Subject: Vertical plate lifting clamp, 800 kg

Hello,

We supply steel stockyards and fabrication shops. Their riggers lift plates by the upright edge from a crane hook, and they want a dependable plate lifting clamp for it. We expect to sell about 3,000 a year, at a middle price.

It must lift 800 kg and take any plate up to 15 mm thick, in ordinary structural steel. Shallow marks near the edge are acceptable. Each clamp will be proof loaded to twice its rating, with no lasting set, and must hold five times its rating before it lets go.

The rigger has one hand free. The clamp must stay open by itself while he places it and keep its hold when the sling goes slack. It must not open by hand while a plate hangs from it. Working it should take no more than 60 N, and the control must survive a careless 250 N pull.

Slings are rarely straight. We need the full load up to 20 degrees off upright. Plates are also pulled up from lying flat, when the hook carries half their weight, square to the plate. Along the plate's edge the clamp must follow the sling to 45 degrees either way. Please state reduced ratings for the larger angles.

The crane hooks need a round opening of at least 35 mm, in a section no thicker than 16 mm. Headroom and rack spacing limit the clamp, closed on a plate, to 240 mm high and 125 mm across the plate's thickness. It should weigh less than 3 kg.

Expect rain, mill scale and knocks, and 20 lifts a day, 200 days a year, for ten years.

We make lifting gear. We have machining, welding, sheet cutting and press work in house, and regular suppliers for castings, forgings, springs, heat treatment, plating and painting.

Regards,
Product manager, lifting gear

The designer's answer:

**What the clamp has to survive**

The working load is 800 × 9.81 = 7.85 kN, the proof load 15.7 kN and the breaking load 39 kN. Pulling a plate up from flat puts 3.9 kN on the hook, square to the plate. Ten years of use is 40,000 lockings.

**Getting grip from the load**

1. *A cam that the load closes.* A toothed screw clamp would need about 1.5 × 7.85 = 11.8 kN of pinch. With an M12 screw that is 0.2 × 11.8 × 12 = 28 N·m, or 60 N on a 470 mm bar: too slow for one hand. Here the hook pulls a fork, a sliding shackle pin and two links, which turn a toothed cam toward a fixed pad.

2. *Cam geometry.* The cam turns on a 10 mm pin. The link pin sits 9.5 mm to the right of it and 17 mm above. With the jaw shut the links lean 31 mm in 68, so their moment is (9.5 + 17 × 31/68) × load = 17.3 mm × load. The plate's drag on the teeth adds 39/2 = 19.5 mm × load. The teeth press 19.5 mm above the pivot, so the pinch is 36.8/19.5 = 1.9 times the load. On 15 mm plate the same sum gives 1.5. Slip drags the cam further in.

3. *Teeth.* Half the load hangs on each face, so the faces need a grip of 0.5/1.5 = 0.33. Smooth steel can't promise that. Cam and pad are therefore 16MnCr5, carburised to 58 HRC, with sharp teeth.

4. *Guiding the pull.* The links push the shackle pin sideways with up to 4.9 kN. Flats on its ends run in grooves 6 mm deep inside the plates. The grooves let it rise about 4 mm past the shut position, for bite and wear.

**Keeping the throat from spreading**

5. *Two ribbed plates.* The pinch reaches 1.9 × 7.85 = 14.9 kN and bends the short leg open. Flat plates 13 mm thick would be simple, but about 5,000 mm² of each lies where 8 mm is enough. That adds 2 × 5,000 × 5 mm³, or 0.4 kg, and breaks the 3 kg limit. I use S460 plates, forged and normalised, 8 mm thick and 13 mm at a rib round the throat, set 26 mm apart. A one-piece body would need its grooves milled inside that gap.

6. *Pad block.* A 15 × 72 mm block ties the short leg to the body and reaches 29 mm above the throat. It sits in 2 mm rebates, which take the pinch off its welds. The throat's corners are relieved against cracks.

**Holding the jaw open, and shut on a slack sling**

7. *An over-centre spring.* A spring straight on the cam would grip, but the rigger would have to hold the jaw open. Instead the lever turns two cranks through 150 degrees and carries one end of a tension spring over the shaft's centre. The other end pulls on the links' heels.

8. *Shut.* The crank lobes rest on the right spacer, 34 to 42 degrees past dead centre. With the jaw empty, the spring is stretched 7.3 mm at 7.3 N/mm and pulls 54 N.

9. *Open.* The lobes push the links down and settle 8 degrees past dead centre, with the jaw 17.2 mm open. A nose ahead of each lobe starts the link on the flat of its ramp; the lobe alone would meet it beyond the flat, on the heel's tip.

10. *Split shaft.* The 14 mm spring crosses the shaft's centre, so there is no through shaft. A lock shaft and a stub carry one crank each, and the anchor pin joins the cranks.

**Following a crooked sling**

11. *Two crossed pivots.* With a rigid eye, a pull along the edge would act 108 mm above the shackle pin. A hinge pin lets the eye fold that way and brings the lever down to 40.5 mm. The fork swings the other way on the shackle pin.

12. *Raising from flat.* The fork lands on a spacer. On 15 mm plate it does so at about 25 degrees, and the load on the spacer is 3.9 × 98/23 = 17 kN. I rate the clamp for full load to 22 degrees, three quarters to 45 and half beyond; along the edge, 45 is the limit.

**Making 3,000 a year**

- Side plates, fork, eye and lever: drop forged, which puts metal only where it works. They need draft, rounded edges and stock on machined faces.
- Fork and eye: 42CrMo4, hardened and tempered, with slot, tongue and bores machined.
- Cam: machined all over, teeth broached straight across, bores ground after carburising.
- Pad: turned with its ring teeth, ground to its seat after carburising.
- Links and cranks: laser cut from 5 mm 42CrMo4, bores drilled, then hardened and tempered.
- Load pins: turned 42CrMo4, hardened and tempered. Lock shaft and stub: turned C45.
- Spacers: turned S355. Pad block: sawn from S460 flat bar. Nameplate: cut from aluminium sheet.
- Spring: 2.1 mm wire, 16 coils.
- Shell, fork, eye, lever, lock shaft and stub are powder coated; cam, pad, links, cranks, spring and load pins are blackened. The pivots are greased.
- Bought: seven ISO 8752 spring pins, an M4 × 20 screw and lock nut for the pad, two grooved pins for the nameplate.

**Putting it together through a 26 mm gap**

1. Set spacers and block between the plates, rivet, weld, ream the cam pin and lock bores in line, and coat.
2. Screw in the pad.
3. Join the cranks with the anchor pin and slide them in. Fit shaft, stub and lever, and pin them.
4. Stack links, link pin and cam, drive in the heel pin, and slide the group in from below. Lower the fork from above.
5. With the cam pin still out, line fork and links up with the 10 mm access hole, insert the shackle pin and raise it into its grooves.
6. Fit the cam pin. In service the shackle pin now stays about 10 mm or more above the access hole's centre, so it can't leave.
7. Fit eye, hinge pin and spring, proof load, and fix the nameplate.

**Check against the brief**

- Plates to 15 mm: met; the jaw shuts on the pad and locks open at 17.2 mm. Not for hardened plate, which the teeth can't bite.
- Shallow marks: to be tested; the depth of bite at full load isn't worked out.
- 800 kg: to be tested.
- Proof load without set: missed to the letter. In S355 I estimate 0.01 mm of local set at the throat corners and weld ends. Side plates and pad block are therefore S460, with weld filler to match, and yield at 460/355 = 1.3 times the stress. Whether that ends the set has to be worked out.
- Five times the rating: to be tested; estimated to hold on 15 mm. On the thinnest plate I would be sure only of four times in S355. If the throat gives first, S460 makes it 4 × 460/355 = 5.2 times there by yield, but only 4 × 540/470 = 4.6 by least tensile strength. The throat must be worked out for five times and thickened if it falls short; a pull to 39 kN must prove it.
- Stays open: met, 8 degrees past centre.
- Holds on a slack sling: to be tested. I estimate 24 N on the cam with the jaw shut, and more on thicker plate.
- Can't be opened under load: missed for light plates. At 800 kg the lever needs an estimated 1.5 kN, but in proportion a 250 N pull could open the jaw below some 130 kg. There is no separate latch. A catch that the hook's pull lifts must block the cranks at any plate thickness, against a spring that outpulls the clamp's own weight, or an empty clamp couldn't be opened on the hook. Its room, strength and mass have to be worked out.
- 60 N by hand: to be tested; estimated 33 N when greased, and over 60 N if the pivots run dry, so a greasing interval must be set.
- 250 N on the lever: to be tested. It puts 250 × 43/8.9 = 1.2 kN on each shear section of the 3 mm pin in the lever and, at worst, of the 2.5 mm pin in the crank.
- Full load at 20 degrees: to be tested; the fork swings freely to 25 at worst.
- Raising from flat: missed at proof load; the working pull is to be tested. The fork's ears are the narrow point, at an estimated 950 MPa against a yield of 1,030, and the fork will mark the spacer. The temper must be specified for that yield, as the standard promises only 750 at this thickness. Twice this pull gives 1,900 MPa there, and 34 × 26/4 = 221 N·m on the 16 mm spacer, or up to 550 MPa against a yield of 355. Ears and spacers must be thickened until they pass proof and breaking loads, and the shackle pin and the fork's free swing checked again.
- 45 degrees along the edge: the eye folds 50 at worst; the grip there is to be tested and is doubtful beyond 45.
- Reduced ratings off the plate's face: missed at proof load. On 15 mm plate, three quarters at 45 degrees then bends the fork with 2 × 5.9 × 108 × sin 20° = 436 N·m, against 3.9 × 98 = 382 in the working pull from flat. That takes the ears past 1,030 MPa, so the thicker ears must pass this too.
- Hook: met, 38.5 mm opening and 14 mm section.
- Size: met, 218 mm high and at most 113 mm wide, over the links' heels on 15 mm plate.
- Mass: met by estimate as drawn, not yet for release. The pieces add up to about 2.7 kg, over my own aim of 2.4 kg. That leaves 0.3 kg for the catch and the thicker ears and spacers, still to be checked.
- Ten years: to be tested. I estimate 60,000 lockings for the spring on 15 mm plate, but only some 20,000 if the eye is pushed to its stop each time. At 4,000 a year it must therefore be renewed every two years, which leaves room for error in that guess. Fatigue of throat, welds and ears over 40,000 lifts, and wear of the teeth, have still to be worked out.
- Weather, mill scale and knocks: to be tested; the pivots have no seals and need grease, and the blackened pieces need oil against rust.
- Price: not costed.

**A light plate can still be dropped**

The model that follows has neither the catch nor the thicker ears and spacers. These, and the sums for set, breaking load and fatigue, hold up its release.

design.py (build123d, millimetres) builds the pieces and their assembly, and ends with product, the parts list, where each made piece names the folder of its shop programs. Its other words: bodies: what moves as one, the first standing still; joins: how the copies of a body hold; joints: a tree, each at 0 in the pose drawn; after: joints that move first; holds_by: the pair that keeps a setting, or hand, or load; stops: copies that meet at the end of a range; loops: pins that close a linkage; springs: their two ends; order: each copy with the way it comes from, and how far; show: about six seconds of the product at work; stands: false if it is held, hung or bolted down; mounted: what a wall, door or bench holds; set: formed after fitting; carries: the load of its use; yearly: how many are made in a year; spec: the ratings, loads, sizes and flows of such a product; aside: pushed off its place meanwhile.

FILE: design.py
"""Vertical plate lifting clamp with a hinged eye: 800 kg, plates of 0 to 15 mm.

The hook lifts eye, fork and links, which turn the cam onto the plate with 1.5 to 1.9 times the load. The lever's cranks
stretch a spring over centre to lock the jaw shut; turned down, their lobes lock the jaw open at 17 mm.
It takes its full load to 22 degrees off upright, three quarters to 45 degrees, and half beyond.
"""
from functools import cache
from math import acos, asin, atan2, degrees, radians, sin, tan

from build123d import *


# Places are (right, up) as seen from the front; outlines are corners (right, up, radius).
DRAFT, EDGE_R = 5, 1.5  # of the forgings
PLAY, END_PLAY, CHAMFER = 0.1, 0.3, 0.5  # play comes off the pins, which run greased
QUENCH_PLAY = 0.2  # in a hardened bore that is not ground
FORGED_PLAY = 0.5  # beside a plate's forged and coated outer face

# Side plates
GAP, PLATE_T, RIB_H, RIB_DRAFT = 26, 8, 5, 15
PLATE = [(-49.5, 9.5, 23), (-25, 6, 4), (-20.5, 12, 4), (-20.5, 45, 3), (8.5, 45, 3), (8.5, 26, 20), (11.5, -2.6, 11),
         (56, 7.5, 40), (56, 115.5, 52), (-29.5, 115.5, 52), (-49.5, 91, 17)]  # as forged, with stock in the throat
RIB = [(3, 124, 10), (-45, 55, 20), (-32.5, 12, 4), (-24, 12, 4), (-24, 48.5, 3), (12, 48.5, 3), (12, 27, 4), (20, 27, 4), (29, 53, 20)]
THROAT_X, THROAT_W, THROAT_TOP = -6.5, 34, 51.5
RELIEF_L, RELIEF_W = 39, 5.5  # rounds the throat's corners against cracks
PIVOT, SHAFT, ACCESS = Vector(21.5, 11), Vector(40.5, 67), Vector(0, 68)
SHACKLE, PIN_D = Vector(0, 96), 10  # bores of cam pin, link pin and shackle pin
GROOVE_W, GROOVE_DEPTH, GROOVE_TOP = 6.5, 6, SHACKLE.Y + 7  # lets the shackle pin rise 4 past shut, for play, bite and wear
SPACERS, UPSET_D = [Vector(side * 28, 93) for side in (-1, 1)], 12  # their ends are riveted flush into countersinks
SPACER_D, SPACER_SEAT, SPIGOT_D, UPSET_ANGLE = 16, 3, 8, 60  # the seats take the fork's thrust, the rivets the plates' spread
LABEL, LABEL_W, LABEL_H, LABEL_T, LABEL_R = Vector(-1.5, 84.5), 28.5, 16.5, 0.5, 1.5
RIVET_PITCH, RIVET_CLEAR, RIVET_DEPTH = 25, 1.6, 3.5

# Fixed jaw
BLOCK_FACE, BLOCK_FOOT, LEAD_IN, LEAD_ANGLE = -20.5, 8.5, 4.5, 30
BLOCK_T, BLOCK_L = 15, 72  # reaches past the throat's corner, is welded there at back and face, and ties the short leg to the body
REBATE, REBATE_RELIEF = 2, 8  # a rebate in each plate places the block and takes the pinch off its welds
PAD_Z, PAD_D = 29, 16
PAD_T, PAD_SEAT, PAD_PLAY, PAD_CHAMFER = 9, 6, 0.04, 0.3  # the seat carries the pad, the screw only retains it
RING_R, RING_PITCH, RING_LAND = 6.2, 2.4, 0.1  # the groove between the pad's two ring teeth
SCREW_D, SCREW_L, SCREW_HEAD, SCREW_KEY, NUT_FLATS, NUT_H, NUT_L = 4, 20, 7, 3, 7, 3.2, 5  # ISO 4762 M4 and ISO 10511 M4
SCREW_CLEAR, SINK_D, SINK_DEPTH, SINK_R = 4.5, 8, 5.5, 0.5  # the head stays clear of the plate when the teeth bite

# Cam, from its pivot
CAM_T, HUB_D, HUB_L, HUB_R = 14, 19, GAP - 2 * END_PLAY, 0.5
CAM_ARM = Vector(9.5, 17)  # to the link pin; it gains leverage on thick plates
FACE_CENTRE, FACE_R = Vector(-11.5, 19.5), 27.5
TEETH, FIRST_TOOTH, TOOTH_PITCH, TOOTH_LAND = 16, 172, 6.25, 0.4  # count, then degrees
TOOTH_DEPTH, ROOT_R = 1.4, 0.5
CAM_BACK = [(-10, -5, 4), (4, -16.5, 10), (22, 25.5, 8)]  # round the pivot and the link pin
CAM_OPEN, CAM_CREST, CAM_STOP = 45, 45.4, 48.4  # degrees: locked open; the lobes at dead centre; the links meet the hubs, which spares the spring
HEAD_D, HEAD_H, TAIL_L = 13, 3, 6.5  # of the cam pin

# Links, from the link pin, with y toward the shackle pin
LINK_T, LINK_W, LINK_GAP, LINK_SEAT_D = 5, 17.5, 15, 8  # the link pin's shoulders trap it between them
HEEL_TIP = (35, 11, 10)  # the heel stands out at the body's right edge
HEEL, HEEL_FOOT = Vector(15.5, -10), [(-LINK_W / 2, -6.5, 8.5), (17, -15, 4)]  # the spring's pin, and the edge below it
RAMP_L, RAMP_R, SHOULDER_H, SEAT_R, NECK = 7.5, 2, 2, 9, 46  # the lobe's seat
FLATS = GROOVE_W - END_PLAY  # of the shackle pin

# Lock, from its shaft; two cranks and the anchor pin make a crankshaft that runs in both plates, with the spring between them
SHAFT_D = 9
CRANK_T, CRANK_R, LOBE_L, LOBE_R, CROSS_ANGLE = 5, 8, 11.5, 11.5, 40
NOSE_L, NOSE_R, NOSE_ANGLE = 7, 7, 50  # runs ahead of the lobe and starts the link on the flat of its ramp, where it can't jam
ANCHOR_R, ANCHOR_ANGLE, ANCHOR_BOSS = 14.5, 56, 5
THROW, PAST_CENTRE = 150, 8  # degrees
WIRE, COIL_D, COILS, HOOK_MOUTH = 2.1, 14, 16, 4.2  # 7.3 N/mm, wound without initial tension
SPRING_FREE = 53  # to the middle of each hook's wire; locked, it pulls 54 N with the jaw shut and 131 N on 15 mm plate
LEVER = [(-6.3, 0, 0), (8, 0, 0), (8, 20.5, 16), (-17.3, 42, 3.6), (-23, 37, 3.6), (-6.3, 15.5, 10)]
RECESS = [(-3.5, 7, 2.5), (5.5, 7, 2.5), (5.5, 19.5, 13), (-22, 42.5, 1.4), (-3.5, 16.5, 12)]
LEVER_D, LEVER_R, RECESS_DEPTH, RECESS_DRAFT = 21, 1.2, 1.5, 20
LEVER_L, ARM_T, BOSS_D = 13, 8, 16.5

# Fork, from the shackle pin
FORK_T, HINGE_D, HINGE_L = 14, 8, 41
DRIVER_W, DRIVER_DEPTH = 2, 1.5  # a screwdriver turns the hinge pin to its spring pin
FORK_HEAD_T, FORK_TOP_R = 19, 8.5  # a side pull pries the ears apart; the crown lets the eye's shoulders pass
FORK_TOP, FORK_HEAD, FORK_SHANK = 49.5, 52, 24
HINGE_UP, KEEPER_X, SLOT_W, SLOT_FOOT = 40.5, -16, 10.5, 25
FLARE_FROM, FLARE_TO, FLARE_R = 23.5, 45, 8
COLLAR_FROM, COLLAR_TO, COLLAR_T, COLLAR_R = 10.5, 19, GAP - 1, 2  # under a side pull it bears on a plate, each side of the groove
FORK_TAIL = 20  # and the tail bears on the far link, a long way off, so that the fork still slides
FORK_SWING, EYE_SWING = 51, 90  # degrees with the jaw shut, to a spacer and to a plate's top

# Eye, from the hinge pin
EYE_UP, EYE_D, EYE_BORE, EYE_R = 48.5, 65, 38.5, 3.5  # the bore takes a 1 t hoist hook
WEB_W, WEB_UP, WEB_STOCK, BLEND_R = 53, 10.5, 2, 4
EYE_T, WEB_T = 14, 7
TONGUE_W, TONGUE_ROOT, TONGUE_R = SLOT_W - 0.5, 13.5, 2.5
TONGUE = [(-7.5, 0, 0), (25, 0, 0), (25, 4, 0), (16.5, 21, 4), (11, 21, 3), (10, 10.5, 3), (-6.5, 10, 6)]  # (up, out)

# ISO 8752 spring pins (diameter, length, wall) and ISO 8746 grooved pins (diameter, length, head diameter, head height)
# Both kinds are oversize until driven in; they are drawn at their holes' size, without grooves
FORK_PIN, LEVER_PIN, CROSS_PIN = (4, 18, 0.8), (3, 20, 0.6), (2.5, 16, 0.5)
HEEL_PIN = ANCHOR_PIN = (4, 24, 0.8)
RIVET = (1.4, 3, 2.4, 0.8)

UPWARD, DOWNWARD = [(Align.CENTER, Align.CENTER, end) for end in (Align.MIN, Align.MAX)]


def polar(radius, angle):
    return Vector(radius, 0).rotate(Axis.Z, angle)


def across(angle=0):
    """Lays a pin or hole in the plates' plane, so many degrees up from the right."""
    return Rot(Z=angle) * Rot(Y=90)


def link_place(cam_angle):
    """Where the links lie when the cam has opened by so many degrees."""
    pin = PIVOT + CAM_ARM.rotate(Axis.Z, -cam_angle)
    return Pos(pin) * Rot(Z=degrees(asin(pin.X / LINK_L)))


LINK_L = (SHACKLE - PIVOT - CAM_ARM).length
OUTSIDE = GAP / 2 + PLATE_T
RIVETS = [LABEL + Vector(side * RIVET_PITCH / 2, 0) for side in (-1, 1)]
SPACER_L, UPSET_SLOPE = GAP + 2 * SPACER_SEAT, tan(radians(UPSET_ANGLE / 2))
BLOCK_W, BLOCK_X, BLOCK_TOP = GAP + 2 * REBATE, BLOCK_FACE - BLOCK_T / 2, BLOCK_FOOT + BLOCK_L
REBATE_W, PAD_BACK = BLOCK_T + PLAY, BLOCK_FACE - PAD_SEAT
CAM_PIN_L, CAM_PIN_HOLE = 2 * OUTSIDE + TAIL_L, 2 * (OUTSIDE + FORGED_PLAY) + CROSS_PIN[0] / 2
LINK_PIN_L, SHACKLE_L = LINK_GAP + 2 * LINK_T, GAP + 2 * (GROOVE_DEPTH - END_PLAY)
STUB_L = CRANK_T + END_PLAY + PLATE_T
SHAFT_L = STUB_L + FORGED_PLAY + LEVER_L
SHAFT_HOLES = [(CRANK_T / 2, CROSS_PIN[0], CROSS_ANGLE), (SHAFT_L - ARM_T / 2, LEVER_PIN[0], 0)]
LEVER_BACK = ARM_T / 2 - LEVER_L
STOP = SPACERS[1] - SHAFT  # when the lock is shut, the lobes rest on the right spacer
LOBE_SHUT = degrees(atan2(STOP.Y, STOP.X) - acos((STOP.length**2 + LOBE_L**2 - (LOBE_R + (SPACER_D - PLAY) / 2) ** 2) / (2 * STOP.length * LOBE_L)))
ANCHOR = SHAFT + polar(ANCHOR_R, LOBE_SHUT + ANCHOR_ANGLE)
HEEL_AT = (link_place(0) * Pos(HEEL)).position
SPRING_WAY = (ANCHOR - HEEL_AT).normalized()
SPRING_ANGLE = degrees(atan2(SPRING_WAY.Y, SPRING_WAY.X))
HOOK = (HEEL_PIN[0] + WIRE) / 2  # from a pin's centre to the middle of the wire round it
SPRING_L = (ANCHOR - HEEL_AT).length + 2 * HOOK


def outline(corners):
    with BuildSketch() as sketch:
        with BuildLine():
            FilletPolyline([c[:2] for c in corners], radius=[c[2] for c in corners], close=True)
        make_face()
    return sketch.sketch


def drafted(sketch, height, angle=DRAFT):
    with BuildPart() as prism:
        extrude(sketch, height, dir=(0, 0, 1))
        draft(prism.faces().filter_by(Plane.XY, reverse=True), Plane.XY, angle)
    return prism.part


def edges_at(builder, z):
    return builder.edges().filter_by(lambda edge: all(abs((edge @ t).Z - z) < 1e-4 for t in (0, 0.5, 1)))


@cache
def plate_forging():
    """A side plate with its rib, standing on its inner face."""
    with BuildPart() as plate:
        add(drafted(outline(PLATE), PLATE_T))
        fillet(edges_at(plate, PLATE_T), EDGE_R)
        add(Pos(Z=PLATE_T) * drafted(outline(RIB), RIB_H, RIB_DRAFT))
        foot = plate.faces().filter_by(Plane.XY).sort_by(Axis.Z)[1].inner_wires()[0].edges()
        fillet(foot + edges_at(plate, PLATE_T + RIB_H), EDGE_R)
    return plate.part


def groove_outline():
    with BuildSketch() as groove:
        with Locations((0, (ACCESS.Y + GROOVE_TOP) / 2)):
            SlotCenterToCenter(GROOVE_TOP - ACCESS.Y, GROOVE_W, rotation=90)
    return groove.sketch


@cache
def side_plate():
    with BuildPart() as plate:
        add(plate_forging())
        with BuildSketch():
            with Locations((THROAT_X, THROAT_TOP)):
                Rectangle(THROAT_W, THROAT_TOP, align=(Align.CENTER, Align.MAX))
            with Locations((THROAT_X, THROAT_TOP - RELIEF_W / 2)):
                SlotOverall(RELIEF_L, RELIEF_W)
            with Locations(PIVOT, ACCESS):
                Circle(PIN_D / 2)
            with Locations(SHAFT):
                Circle(SHAFT_D / 2)
        extrude(amount=PLATE_T + RIB_H, mode=Mode.SUBTRACT)
        extrude(groove_outline(), GROOVE_DEPTH, mode=Mode.SUBTRACT)
        with BuildSketch():
            with Locations((BLOCK_X, BLOCK_TOP)):
                Rectangle(REBATE_W, BLOCK_TOP, align=(Align.CENTER, Align.MAX))
            with Locations((BLOCK_X, BLOCK_TOP - REBATE_RELIEF / 2)):
                SlotCenterToCenter(REBATE_W, REBATE_RELIEF)
        extrude(amount=REBATE, mode=Mode.SUBTRACT)
        with Locations(*SPACERS):
            Cylinder(SPACER_D / 2, SPACER_SEAT, align=UPWARD, mode=Mode.SUBTRACT)
            with Locations((0, 0, PLATE_T)):
                CounterSinkHole(SPIGOT_D / 2, UPSET_D / 2, counter_sink_angle=UPSET_ANGLE)
    return plate.part


def make_front_plate():
    with BuildPart() as plate:
        add(side_plate())
        with Locations(Pos(Z=PLATE_T + RIB_H)), Locations(*RIVETS):
            Hole(RIVET[0] / 2, RIVET_DEPTH)
    return plate.part


def make_rear_plate():
    return mirror(side_plate(), Plane.XY)


def make_spacer():
    """As riveted."""
    body, spigot, head = (SPACER_D - PLAY) / 2, (SPIGOT_D - PLAY) / 2, UPSET_D / 2
    with BuildPart() as spacer:
        with BuildSketch(Plane.XZ):
            Polygon((0, 0), (body, 0), (body, SPACER_L / 2), (spigot, SPACER_L / 2), (spigot, OUTSIDE - (head - spigot) / UPSET_SLOPE),
                    (head, OUTSIDE), (0, OUTSIDE), align=None)
            mirror(about=Plane.XZ)
        revolve(axis=Axis.Z)
    return spacer.part


def make_pad_block():
    """Its face is z = 0, its foot x = 0."""
    with BuildPart() as block:
        with BuildSketch(Plane.XZ):
            Polygon((0, -BLOCK_T), (BLOCK_L, -BLOCK_T), (BLOCK_L, 0), (LEAD_IN, 0), (0, -LEAD_IN * tan(radians(LEAD_ANGLE))), align=None)
        extrude(amount=BLOCK_W / 2, both=True)
        with Locations((PAD_Z - BLOCK_FOOT, 0)):
            CounterBoreHole(SCREW_CLEAR / 2, PAD_D / 2, PAD_SEAT)
    return block.part


def make_pad():
    flank, rim = (RING_PITCH - RING_LAND) / 2, (PAD_D - PAD_PLAY) / 2
    with BuildPart() as pad:
        with BuildSketch(Plane.XZ):
            with Locations((SCREW_CLEAR / 2, 0)):
                Rectangle(rim - SCREW_CLEAR / 2, PAD_T, align=Align.MIN)
            with Locations((RING_R, PAD_T)), GridLocations(RING_PITCH, 0, 3, 1):
                Polygon((-flank, 0), (0, -flank), (flank, 0), align=None, mode=Mode.SUBTRACT)
        revolve(axis=Axis.Z)
        chamfer(edges_at(pad, 0).sort_by(SortBy.LENGTH)[-1], PAD_CHAMFER)
        with Locations((0, 0, PAD_T)):
            Hole(SINK_D / 2, SINK_DEPTH)
        fillet(edges_at(pad, PAD_T - SINK_DEPTH).sort_by(SortBy.LENGTH)[-1], SINK_R)
    return pad.part


def cam_outline():
    teeth = []
    for angle in (FIRST_TOOTH + k * TOOTH_PITCH for k in range(TEETH)):
        teeth += [(FACE_CENTRE + polar(FACE_R, angle + side * TOOTH_LAND / 2), 0) for side in (-1, 1)]
        teeth += [(FACE_CENTRE + polar(FACE_R - TOOTH_DEPTH, angle + TOOTH_PITCH / 2), ROOT_R)]
    return outline([(at.X, at.Y, radius) for at, radius in teeth[:-1]] + CAM_BACK)


def make_cam():
    with BuildPart() as cam:
        extrude(cam_outline(), CAM_T / 2, both=True)
        Cylinder(HUB_D / 2, HUB_L)
        fillet(cam.edges(Select.NEW), HUB_R)
        with Locations((0, 0), CAM_ARM):
            Hole(PIN_D / 2)
    return cam.part


def make_cam_pin():
    """The head's underside is z = 0."""
    with BuildPart() as pin:
        Cylinder(HEAD_D / 2, HEAD_H, align=UPWARD)
        Cylinder((PIN_D - PLAY) / 2, CAM_PIN_L, align=DOWNWARD)
        chamfer(edges_at(pin, HEAD_H) + edges_at(pin, -CAM_PIN_L), CHAMFER)
        with Locations(Plane.YZ), Locations((0, -CAM_PIN_HOLE)):
            Hole(CROSS_PIN[0] / 2)
    return pin.part


def link_outline():
    """When the lock is open the lobe sits in the square seat between ramp and shoulder, past its dead centre."""
    lobe = LOBE_SHUT - THROW
    seat = link_place(CAM_OPEN).inverse() * Pos(SHAFT + polar(LOBE_L, lobe)) * Rot(Z=lobe + PAST_CENTRE + 90)
    ramp, corner, shoulder = [(seat * Pos(p)).position for p in ((RAMP_L, -LOBE_R), (-LOBE_R, -LOBE_R), (-LOBE_R, SHOULDER_H))]
    half = LINK_W / 2
    end_r = half - 0.05
    return outline([*HEEL_FOOT, HEEL_TIP, (ramp.X, ramp.Y, RAMP_R), (corner.X, corner.Y, SEAT_R), (shoulder.X, shoulder.Y, SHOULDER_H),
                    (half, NECK, half), (half, LINK_L + half, end_r), (-half, LINK_L + half, end_r)])


LINK_HOLES = [(Vector(0, 0), LINK_SEAT_D), (Vector(0, LINK_L), PIN_D), (HEEL, HEEL_PIN[0])]


def make_link():
    with BuildPart() as link:
        extrude(link_outline(), LINK_T)
        for at, d in LINK_HOLES:
            with Locations(at):
                Hole(d / 2)
    return link.part


def make_link_pin():
    with BuildPart() as pin:
        Cylinder((LINK_SEAT_D - QUENCH_PLAY) / 2, LINK_PIN_L)
        chamfer(pin.edges().filter_by(GeomType.CIRCLE), CHAMFER)
        Cylinder((PIN_D - PLAY) / 2, LINK_GAP)
    return pin.part


def make_shackle_pin():
    with BuildPart() as pin:
        Cylinder((PIN_D - QUENCH_PLAY) / 2, SHACKLE_L)
        chamfer(pin.edges().filter_by(GeomType.CIRCLE), CHAMFER)
        with BuildSketch(Plane.XZ):
            with GridLocations(FLATS + PIN_D, LINK_PIN_L + PIN_D, 2, 2):
                Rectangle(PIN_D, PIN_D)
        extrude(amount=PIN_D, both=True, mode=Mode.SUBTRACT)
    return pin.part


@cache
def fork_forging():
    """The half in front of the parting."""
    side = [(FORK_SHANK / 2, -FORK_TAIL, FORK_SHANK / 2 - 0.1), (FORK_SHANK / 2, FLARE_FROM, FLARE_R), (FORK_HEAD / 2, FLARE_TO, FLARE_R),
            (FORK_HEAD / 2, FORK_TOP + 0.5, 2.5)]
    face, head, collar, lean = FORK_T / 2, FORK_HEAD_T / 2, COLLAR_T / 2, tan(radians(DRAFT))
    low, high, inset = -FORK_TAIL - 1, FORK_TOP + 1, (collar - face) * lean
    faces = [(low, 0, 0), (high, 0, 0), (high, head, 0), (COLLAR_TO, head, EDGE_R), (COLLAR_TO - (collar - head) * lean, collar, EDGE_R),
             (COLLAR_FROM + inset, collar, COLLAR_R), (COLLAR_FROM, face, COLLAR_R), (low, face, 0)]
    crown = [(FORK_TOP, 0, 0), (high, 0, 0), (high, collar, 0), (HINGE_UP, collar, 0), (HINGE_UP, head, 0), (FORK_TOP - head * lean, head, FORK_TOP_R)]
    with BuildPart() as fork:
        add(drafted(outline(side + [(-x, y, r) for x, y, r in reversed(side)]), collar + 1))
        extrude(Plane.YZ * outline(faces), FORK_HEAD, both=True, mode=Mode.INTERSECT)
        fillet(fork.edges(Select.NEW).filter_by(lambda edge: edge.center().Z > 1), EDGE_R)
        extrude(Plane.YZ * outline(crown), FORK_HEAD, both=True, mode=Mode.SUBTRACT)
    return fork.part


def make_fork():
    with BuildPart() as fork:
        add(fork_forging())
        mirror(about=Plane.XY)
        with BuildSketch():
            with Locations((0, FORK_TOP)):
                SlotOverall(2 * (FORK_TOP - SLOT_FOOT), SLOT_W, rotation=90)
            Circle(PIN_D / 2)
            with Locations((KEEPER_X, HINGE_UP)):
                Circle(FORK_PIN[0] / 2)
        extrude(amount=FORK_T, both=True, mode=Mode.SUBTRACT)
        with Locations(Plane.YZ), Locations((HINGE_UP, 0)):
            Hole(HINGE_D / 2)
    return fork.part


def make_hinge_pin():
    with BuildPart() as pin:
        Cylinder((HINGE_D - QUENCH_PLAY) / 2, HINGE_L)
        chamfer(pin.edges().filter_by(GeomType.CIRCLE), CHAMFER)
        with Locations(Plane.YZ), Locations((0, KEEPER_X)):
            Hole(FORK_PIN[0] / 2)
        with Locations((0, 0, HINGE_L / 2)):
            Box(HINGE_D, DRIVER_W, DRIVER_DEPTH, align=DOWNWARD, mode=Mode.SUBTRACT)
    return pin.part

@cache
def eye_forging():
    """The half in front of the parting: ring, web and eared tongue, blended."""
    lean, out, bore, side = EYE_T / 2 * tan(radians(DRAFT)), EYE_D / 2, EYE_BORE / 2, WEB_W / 2
    with BuildPart() as ring:
        revolve(Plane.XZ * outline([(bore, 0, 0), (out, 0, 0), (out - lean, EYE_T / 2, EYE_R), (bore + 1.5 * lean, EYE_T / 2, EYE_R)]), Axis.Z)
    with BuildPart() as web:
        foot, top = WEB_UP - WEB_STOCK, EYE_UP - 2 * BLEND_R
        add(drafted(outline([(-side, foot, WEB_STOCK), (side, foot, WEB_STOCK), (side, top, 0), (-side, top, 0)]), WEB_T / 2))
        fillet(edges_at(web, WEB_T / 2).sort_by(Axis.Y)[:-1], EDGE_R)
        with Locations((0, EYE_UP)):
            Hole(bore + EYE_R)
    with BuildPart() as tongue:
        extrude(Plane.YZ * outline(TONGUE), TONGUE_ROOT / 2, both=True)
        draft(tongue.faces().filter_by(Plane.YZ), Plane.XY, DRAFT)
        fillet(tongue.edges().filter_by(lambda edge: edge.center().Z > 1 and abs(edge.center().X) > 1), TONGUE_R)
    with BuildPart() as eye:
        add(Pos(0, EYE_UP) * Rot(Z=90) * ring.part)
        for lump, radius in (web, BLEND_R), (tongue, TONGUE_R):
            add(lump.part)
            fillet(eye.edges(Select.NEW).filter_by(lambda edge: edge.center().Z > 0.01), radius)
    return eye.part


def make_eye():
    with BuildPart() as eye:
        add(eye_forging())
        mirror(about=Plane.XY)
        with Locations((0, WEB_UP)), GridLocations(TONGUE_W + WEB_W, 0, 2, 1):
            Box(WEB_W, EYE_D, EYE_D, align=(Align.CENTER, Align.MAX, Align.CENTER), mode=Mode.SUBTRACT)
        with Locations(Plane.YZ):
            Hole(HINGE_D / 2)
    return eye.part

@cache
def lever_forging(hub_stock=0):
    """The parting is z = 0, half way through the arm."""
    with BuildSketch() as shape:
        add(outline(LEVER))
        Circle(LEVER_D / 2)
        fillet(shape.vertices().filter_by(lambda v: abs(Vector(v).length - LEVER_D / 2) < 1e-4 and v.Y > 1), 2 * EDGE_R)
    with BuildPart() as lever:
        add(drafted(shape.sketch, ARM_T / 2))
        fillet(edges_at(lever, ARM_T / 2), LEVER_R)
        mirror(about=Plane.XY)
        with BuildSketch(Plane.XY.offset(-ARM_T / 2)):
            Circle(BOSS_D / 2)
        extrude(amount=ARM_T / 2 + LEVER_BACK - hub_stock, taper=DRAFT)
        fillet(edges_at(lever, -ARM_T / 2).sort_by_distance((0, 0, 0))[0], LEVER_R / 2)
        mirror(drafted(outline(RECESS), RECESS_DEPTH, RECESS_DRAFT), Plane.XY.offset(ARM_T / 4), mode=Mode.SUBTRACT)
        fillet(lever.faces().sort_by(Axis.Z)[-1].inner_wires()[0].edges() + edges_at(lever, ARM_T / 2 - RECESS_DEPTH), LEVER_R / 2)
    return lever.part


def make_lever():
    with BuildPart() as lever:
        add(lever_forging())
        Hole(SHAFT_D / 2)
        with Locations(Plane.YZ):
            Hole(LEVER_PIN[0] / 2)
    return lever.part


def journal(length, holes):
    """The crank's end is z = 0."""
    with BuildPart() as shaft:
        Cylinder((SHAFT_D - PLAY) / 2, length, align=UPWARD)
        chamfer(shaft.edges().filter_by(GeomType.CIRCLE), CHAMFER)
        for z, d, angle in holes:
            with Locations(Pos(Z=z) * across(angle)):
                Hole(d / 2)
    return shaft.part


def make_lock_shaft():
    return journal(SHAFT_L, SHAFT_HOLES)


def make_lock_stub():
    return journal(STUB_L, SHAFT_HOLES[:1])  # the rear journal


def crank_outline():
    with BuildSketch() as crank:
        for at, radius in ((0, 0), CRANK_R), (polar(NOSE_L, LOBE_SHUT - NOSE_ANGLE), NOSE_R), (polar(LOBE_L, LOBE_SHUT), LOBE_R), (ANCHOR - SHAFT, ANCHOR_BOSS):
            with Locations(at):
                Circle(radius)
        make_hull()
    return crank.sketch


def make_crank():
    with BuildPart() as crank:
        extrude(crank_outline(), CRANK_T)
        Hole(SHAFT_D / 2)
        with Locations(ANCHOR - SHAFT):
            Hole(ANCHOR_PIN[0] / 2)
        with Locations(Pos(Z=CRANK_T / 2) * across(CROSS_ANGLE)):
            Hole(CROSS_PIN[0] / 2)
    return crank.part


def make_spring():
    """A tension spring as fitted, with an open hook for the heel pin and one for the anchor pin."""
    mean = COIL_D - WIRE
    coils = SPRING_L - 2 * (mean - WIRE)
    with BuildPart() as spring:
        with Locations((0, 0, SPRING_L / 2)):
            Cylinder(COIL_D / 2, coils)  # the coils as a tube
            Hole(COIL_D / 2 - WIRE)
        with Locations(Plane.XZ), Locations((0, mean / 2), (0, SPRING_L - mean / 2)):
            Torus(mean / 2, 0.48 * WIRE)
        with Locations(*[(-mean / 2, 0, (SPRING_L + end * (coils + HOOK_MOUTH)) / 2) for end in (-1, 1)]):
            Box(mean, COIL_D, HOOK_MOUTH, mode=Mode.SUBTRACT)
        Box(2 * COIL_D, 2 * COIL_D, SPRING_L, align=UPWARD, mode=Mode.INTERSECT)
    return spring.part


def make_nameplate():
    with BuildPart() as label:
        with BuildSketch():
            RectangleRounded(LABEL_W, LABEL_H, LABEL_R)
            with GridLocations(RIVET_PITCH, 0, 2, 1):
                Circle(RIVET_CLEAR / 2, mode=Mode.SUBTRACT)
        extrude(amount=LABEL_T)
    return label.part


def make_spring_pin(d, length, wall):
    with BuildPart() as pin:
        Cylinder(d / 2, length)
        chamfer(pin.edges().filter_by(GeomType.CIRCLE), wall / 2)
        Hole(d / 2 - wall)
        Box(0.12 * d, d, length, align=(Align.CENTER, Align.MAX, Align.CENTER), mode=Mode.SUBTRACT)
    return pin.part


def make_grooved_pin(d, length, head_d, head_h):
    with BuildPart() as pin:
        with BuildSketch(Plane.XZ):
            with BuildLine():
                TangentArc((0, head_h), (head_d / 2, 0), tangent=(1, 0))
                Polyline((head_d / 2, 0), (d / 2, 0), (d / 2, 0.3 * d - length), (0.38 * d, -length), (0, -length), (0, head_h))
            make_face()
        revolve(axis=Axis.Z)
    return pin.part


def make_screw():
    with BuildPart() as screw:
        Cylinder(SCREW_HEAD / 2, SCREW_D, align=UPWARD)
        Cylinder(SCREW_D / 2, SCREW_L, align=DOWNWARD)
        with BuildSketch(Plane.XY.offset(SCREW_D)):
            RegularPolygon(SCREW_KEY / 2, 6, major_radius=False)
        extrude(amount=-SCREW_D / 2, mode=Mode.SUBTRACT)
    return screw.part


def make_nut():
    with BuildPart() as nut:
        with BuildSketch():
            RegularPolygon(NUT_FLATS / 2, 6, major_radius=False)
        extrude(amount=NUT_H)
        Cylinder(0.47 * NUT_FLATS, NUT_L, align=UPWARD)
        Hole(SCREW_D / 2)
    return nut.part


def front(at=Vector(), out=0):
    """A place on the clamp, so far toward the viewer from its middle plane."""
    return Rot(X=90) * Pos(at.X, at.Y, out)


def point(at):
    return [at.X, 0, at.Y]


ALONG_X = across()
HINGE = SHACKLE + Vector(0, HINGE_UP)
CRANK_OUT = GAP / 2 - END_PLAY - CRANK_T
CROSS_OUT = CRANK_OUT + CRANK_T / 2
LEVER_OUT = OUTSIDE + FORGED_PLAY - LEVER_BACK

if __name__ == "__main__":
    spacer, link, crank = make_spacer(), make_link(), make_crank()
    cross_pin, rivet = make_spring_pin(*CROSS_PIN), make_grooved_pin(*RIVET)
    assembly = Compound(children=[
        front(out=GAP / 2) * make_front_plate(),  # Front plate-1
        front(out=-GAP / 2) * make_rear_plate(),  # Rear plate-1
        *[front(at) * spacer for at in SPACERS],  # Spacer
        Pos(BLOCK_FACE, 0, BLOCK_FOOT) * ALONG_X * Rot(Z=180) * make_pad_block(),  # Pad block-1
        Pos(PAD_BACK, 0, PAD_Z) * ALONG_X * make_pad(),  # Pad-1
        Pos(PAD_BACK + PAD_T - SINK_DEPTH, 0, PAD_Z) * ALONG_X * make_screw(),  # Pad screw-1
        Pos(BLOCK_FACE - BLOCK_T, 0, PAD_Z) * Rot(Y=-90) * make_nut(),  # Pad nut-1
        front(PIVOT) * make_cam(),  # Cam-1
        front(PIVOT, OUTSIDE) * make_cam_pin(),  # Cam pin-1
        front(PIVOT, OUTSIDE - CAM_PIN_HOLE) * ALONG_X * cross_pin,  # Cross pin-1
        *[front(out=out) * link_place(0) * link for out in (LINK_GAP / 2, -LINK_GAP / 2 - LINK_T)],  # Link
        front(PIVOT + CAM_ARM) * make_link_pin(),  # Link pin-1
        front(HEEL_AT) * make_spring_pin(*HEEL_PIN),  # Heel pin-1
        front(SHACKLE) * make_shackle_pin(),  # Shackle pin-1
        front(SHACKLE) * make_fork(),  # Fork-1
        front(HINGE) * ALONG_X * make_hinge_pin(),  # Hinge pin-1
        front(HINGE + Vector(KEEPER_X, 0)) * make_spring_pin(*FORK_PIN),  # Fork pin-1
        front(HINGE) * make_eye(),  # Eye-1
        *[front(SHAFT, out) * crank for out in (CRANK_OUT, -CRANK_OUT - CRANK_T)],  # Crank
        front(ANCHOR) * make_spring_pin(*ANCHOR_PIN),  # Anchor pin-1
        front(SHAFT, CRANK_OUT) * make_lock_shaft(),  # Lock shaft-1
        front(SHAFT, -CRANK_OUT) * Rot(Z=2 * CROSS_ANGLE) * Rot(X=180) * make_lock_stub(),  # Lock stub-1
        front(SHAFT, CROSS_OUT) * across(CROSS_ANGLE) * cross_pin,  # Cross pin-2
        front(SHAFT, -CROSS_OUT) * across(CROSS_ANGLE) * cross_pin,  # Cross pin-3
        front(SHAFT, LEVER_OUT) * make_lever(),  # Lever-1
        front(SHAFT, LEVER_OUT) * ALONG_X * make_spring_pin(*LEVER_PIN),  # Lever pin-1
        front(HEEL_AT - SPRING_WAY * HOOK) * Rot(Z=SPRING_ANGLE - 90) * Rot(X=-90) * make_spring(),  # Spring-1
        front(LABEL, OUTSIDE + RIB_H) * make_nameplate(),  # Nameplate-1
        *[front(at, OUTSIDE + RIB_H + LABEL_T) * rivet for at in RIVETS],  # Rivet
    ])

PAINT, BLACK = "#c8c8c6 paint", "blackened steel"
S355, S460, ALLOY, CASE, C45 = "structural steel S355", "structural steel S460", "alloy steel 42CrMo4", "case-hardening steel 16MnCr5", "steel C45"
MADE = {"Front plate": (S460, PAINT), "Rear plate": (S460, PAINT), "Spacer": (S355, PAINT), "Pad block": (S460, PAINT),
        "Pad": (CASE, BLACK), "Cam": (CASE, BLACK), "Cam pin": (ALLOY, BLACK), "Link": (ALLOY, BLACK), "Link pin": (ALLOY, BLACK),
        "Shackle pin": (ALLOY, BLACK), "Fork": (ALLOY, PAINT), "Hinge pin": (ALLOY, BLACK), "Eye": (ALLOY, PAINT),
        "Crank": (ALLOY, BLACK), "Lock shaft": (C45, PAINT), "Lock stub": (C45, PAINT), "Lever": (C45, PAINT),
        "Spring": ("spring steel", BLACK), "Nameplate": ("aluminium 5052-H32", "#164269 paint")}
SPRING_PINS = {"Fork pin": FORK_PIN, "Heel pin": HEEL_PIN, "Anchor pin": ANCHOR_PIN, "Lever pin": LEVER_PIN, "Cross pin": CROSS_PIN}
PLATES = ["Front plate-1", "Rear plate-1"]
SHELL = [*PLATES, "Spacer-1", "Spacer-2", "Pad block-1"]
LOCK = ["Lever-1", "Lever pin-1", "Lock shaft-1", "Lock stub-1", "Crank-1", "Crank-2", "Cross pin-2", "Cross pin-3", "Anchor pin-1"]
X, Y, Z = [1, 0, 0], [0, 1, 0], [0, 0, 1]
FRONT, DOWN = [0, -1, 0], [0, 0, -1]
# Lever and cam, as the lobes push the links down
LOBE_RUN = [(55.5, 0), (66, 5.5), (80, 18.5), (90, 27), (100, 33.7), (110, 39), (120, 42.7), (130, 44.8), (140, CAM_CREST), (THROW, CAM_OPEN)]

product = {
    "name": "Vertical plate lifting clamp, 800 kg",
    "yearly": 3000,
    "pieces": {
        **{name: {"folder": name.lower().replace(" ", "_"), "material": material, "finish": finish, **({"set": True} if name == "Spacer" else {})}
           for name, (material, finish) in MADE.items()},
        **{name: {"bought": f"slotted spring pin ISO 8752 {d} x {length}, heavy duty", "material": "spring steel", "finish": BLACK}
           for name, (d, length, _) in SPRING_PINS.items()},
        "Rivet": {"bought": f"grooved pin {RIVET[0]} x {RIVET[1]}, round head, steel, ISO 8746", "material": "mild steel", "finish": "zinc steel"},
        "Pad screw": {"bought": f"ISO4762 M{SCREW_D}x{SCREW_L}"},
        "Pad nut": {"bought": f"ISO10511 M{SCREW_D}"}},
    "bodies": {
        "shell": SHELL,
        "cam": ["Cam-1"],
        "axle": ["Cam pin-1", "Cross pin-1"],
        "links": ["Link-1", "Link-2", "Link pin-1", "Heel pin-1"],
        "slider": ["Shackle pin-1"],
        "fork": ["Fork-1", "Hinge pin-1", "Fork pin-1"],
        "eye": ["Eye-1"],
        "lock": LOCK},
    "joins": [
        # 6 mm fillets to each plate, up to the rebate's reliefs: along the block's back (MIG, from the shell's open left edge), and along
        # its face above the throat (stick electrode, through the other plate's throat); the filler matches S460; the beads are not drawn
        *[["Pad block-1", plate, "weld"] for plate in PLATES],
        *[[spacer, plate, "stake"] for spacer in ("Spacer-1", "Spacer-2") for plate in PLATES],
        ["Heel pin-1", "Link-1", "press"], ["Heel pin-1", "Link-2", "press"],
        ["Anchor pin-1", "Crank-1", "press"], ["Anchor pin-1", "Crank-2", "press"],
        ["Cross pin-1", "Cam pin-1", "press"], ["Fork pin-1", "Fork-1", "press"], ["Fork pin-1", "Hinge pin-1", "press"],
        ["Cross pin-2", "Crank-1", "press"], ["Cross pin-2", "Lock shaft-1", "press"],
        ["Cross pin-3", "Crank-2", "press"], ["Cross pin-3", "Lock stub-1", "press"],
        ["Lever pin-1", "Lever-1", "press"], ["Lever pin-1", "Lock shaft-1", "press"],
        ["Rivet-1", "Front plate-1", "press"], ["Rivet-2", "Front plate-1", "press"]],
    "joints": [
        {"name": "jaw", "type": "hinge", "on": "shell", "moves": "cam", "at": point(PIVOT), "axis": Y, "range": [0, CAM_STOP]},
        {"name": "lift", "type": "slide", "on": "shell", "moves": "slider", "at": point(SHACKLE), "axis": Z},
        {"name": "link", "type": "hinge", "on": "cam", "moves": "links", "at": point(PIVOT + CAM_ARM), "axis": Y},
        {"name": "cam pin", "type": "hinge", "on": "shell", "moves": "axle", "at": point(PIVOT), "axis": Y},
        {"name": "lever", "type": "hinge", "on": "shell", "moves": "lock", "at": point(SHAFT), "axis": Y, "range": [0, THROW], "after": {"jaw": CAM_CREST}},
        # with 15 mm in the jaw the fork sits lower: it meets a spacer at 25 degrees and an ear meets a plate at 50, and a
        # further side pull levers the shackle pin up and keeps the grip; the ranges are those of the shut jaw
        {"name": "swing", "type": "hinge", "on": "slider", "moves": "fork", "at": point(SHACKLE), "axis": Y, "range": [-FORK_SWING, FORK_SWING], "holds_by": "load"},
        {"name": "fold", "type": "hinge", "on": "fork", "moves": "eye", "at": point(HINGE), "axis": X, "range": [-EYE_SWING, EYE_SWING], "holds_by": "load"}],
    "loops": [{"between": ["links", "slider"], "at": point(SHACKLE), "axis": Y}],
    "stops": [
        {"joint": "jaw", "at": 0, "between": ["Cam-1", "Pad-1"]},
        {"joint": "jaw", "at": CAM_STOP, "between": ["Link-1", "Cam-1"]},
        {"joint": "lever", "at": 0, "between": ["Crank-1", "Spacer-2"]},
        {"joint": "lever", "at": THROW, "between": ["Crank-1", "Link-1"]},
        {"joint": "swing", "at": -FORK_SWING, "between": ["Fork-1", "Spacer-1"]},
        {"joint": "swing", "at": FORK_SWING, "between": ["Fork-1", "Spacer-2"]},
        {"joint": "fold", "at": -EYE_SWING, "between": ["Eye-1", "Rear plate-1"]},
        {"joint": "fold", "at": EYE_SWING, "between": ["Eye-1", "Front plate-1"]}],
    "springs": [{"copy": "Spring-1", "from": ["links", point(HEEL_AT)], "to": ["lock", point(ANCHOR)]}],
    "order": [
        {"put": ["Rear plate-1"]},
        {"put": ["Spacer-1", "Spacer-2", "Pad block-1"], "from": FRONT, "travel": 20},
        {"put": ["Front plate-1"], "from": FRONT, "travel": 20},
        {"put": ["Pad-1"], "from": X, "travel": 100},
        {"put": ["Pad screw-1"], "from": X, "travel": 100},
        {"put": ["Pad nut-1"], "from": [-1, 0, 0], "travel": 30},
        {"group": "cranks", "steps": [
            {"put": ["Crank-2"]}, {"put": ["Anchor pin-1"], "from": FRONT, "travel": 15}, {"put": ["Crank-1"], "from": FRONT, "travel": 15}]},
        {"put": ["@cranks"], "from": X, "travel": 40},
        {"put": ["Lock shaft-1"], "from": FRONT, "travel": 35},
        {"put": ["Lock stub-1"], "from": Y, "travel": 25},
        {"put": ["Cross pin-2", "Cross pin-3"], "from": point(polar(1, CROSS_ANGLE)), "travel": 35},
        {"put": ["Lever-1"], "from": FRONT, "travel": 20},
        {"put": ["Lever pin-1"], "from": X, "travel": 30},
        {"group": "cam and links", "steps": [
            {"put": ["Link-2"]}, {"put": ["Link pin-1"], "from": FRONT, "travel": 15}, {"put": ["Cam-1"], "from": FRONT, "travel": 30},
            {"put": ["Link-1"], "from": FRONT, "travel": 15}, {"put": ["Heel pin-1"], "from": FRONT, "travel": 30}]},
        {"put": ["@cam and links"], "from": DOWN, "travel": 120},
        {"put": ["Fork-1"], "from": Z, "travel": 50},
        # with the cam pin still out, the shell is raised until its access hole lines up with fork and links
        {"put": ["Shackle pin-1"], "from": FRONT, "travel": 50, "aside": {
            copy: point(SHACKLE - ACCESS) for copy in [*SHELL, *LOCK, "Pad-1", "Pad screw-1", "Pad nut-1"]}},
        {"put": ["Cam pin-1"], "from": FRONT, "travel": 55},
        {"put": ["Cross pin-1"], "from": [-1, 0, 0], "travel": 20},
        {"put": ["Eye-1"], "from": Z, "travel": 25},
        {"put": ["Hinge pin-1"], "from": X, "travel": 50},
        {"put": ["Fork pin-1"], "from": FRONT, "travel": 20},
        # the spring is hooked on the heel pin and stretched onto the anchor pin; it goes in as one move
        {"put": ["Spring-1"], "from": [SPRING_WAY.Y, 0, -SPRING_WAY.X], "travel": 40},
        {"put": ["Nameplate-1"], "from": FRONT, "travel": 10},
        {"put": ["Rivet-1", "Rivet-2"], "from": FRONT, "travel": 10}],
    "show": [
        {"move": {"lever": LOBE_RUN[0][0]}, "seconds": 0.7, "steady": True},
        *[{"move": {"lever": lever, "jaw": cam}, "seconds": 0.1, "steady": True} for lever, cam in LOBE_RUN[1:]],
        {"move": {"lever": THROW}, "seconds": 0.6},
        *[{"move": {"lever": lever, "jaw": cam}, "seconds": 0.1, "steady": True} for lever, cam in LOBE_RUN[-2::-1]],
        {"move": {"lever": 0}, "seconds": 0.7, "steady": True},
        {"move": {"swing": -30}, "seconds": 0.5}, {"move": {"swing": 0}, "seconds": 0.5},
        {"move": {"fold": 90}, "seconds": 0.7}, {"move": {"fold": 0}, "seconds": 0.7}],
    "carries": [{"on": ["Pad-1", "Cam-1"], "newtons": 7850}],  # through the pinched plate, which also spreads the jaw with up to 15 kN
    "stands": False, "mounted": ["Eye-1"],  # it hangs loose on a hoist hook
    "spec": {"size": [105, None, 217], "grams": 2400, "loads": [{"joint": "lever", "newtons": 250}]},
}
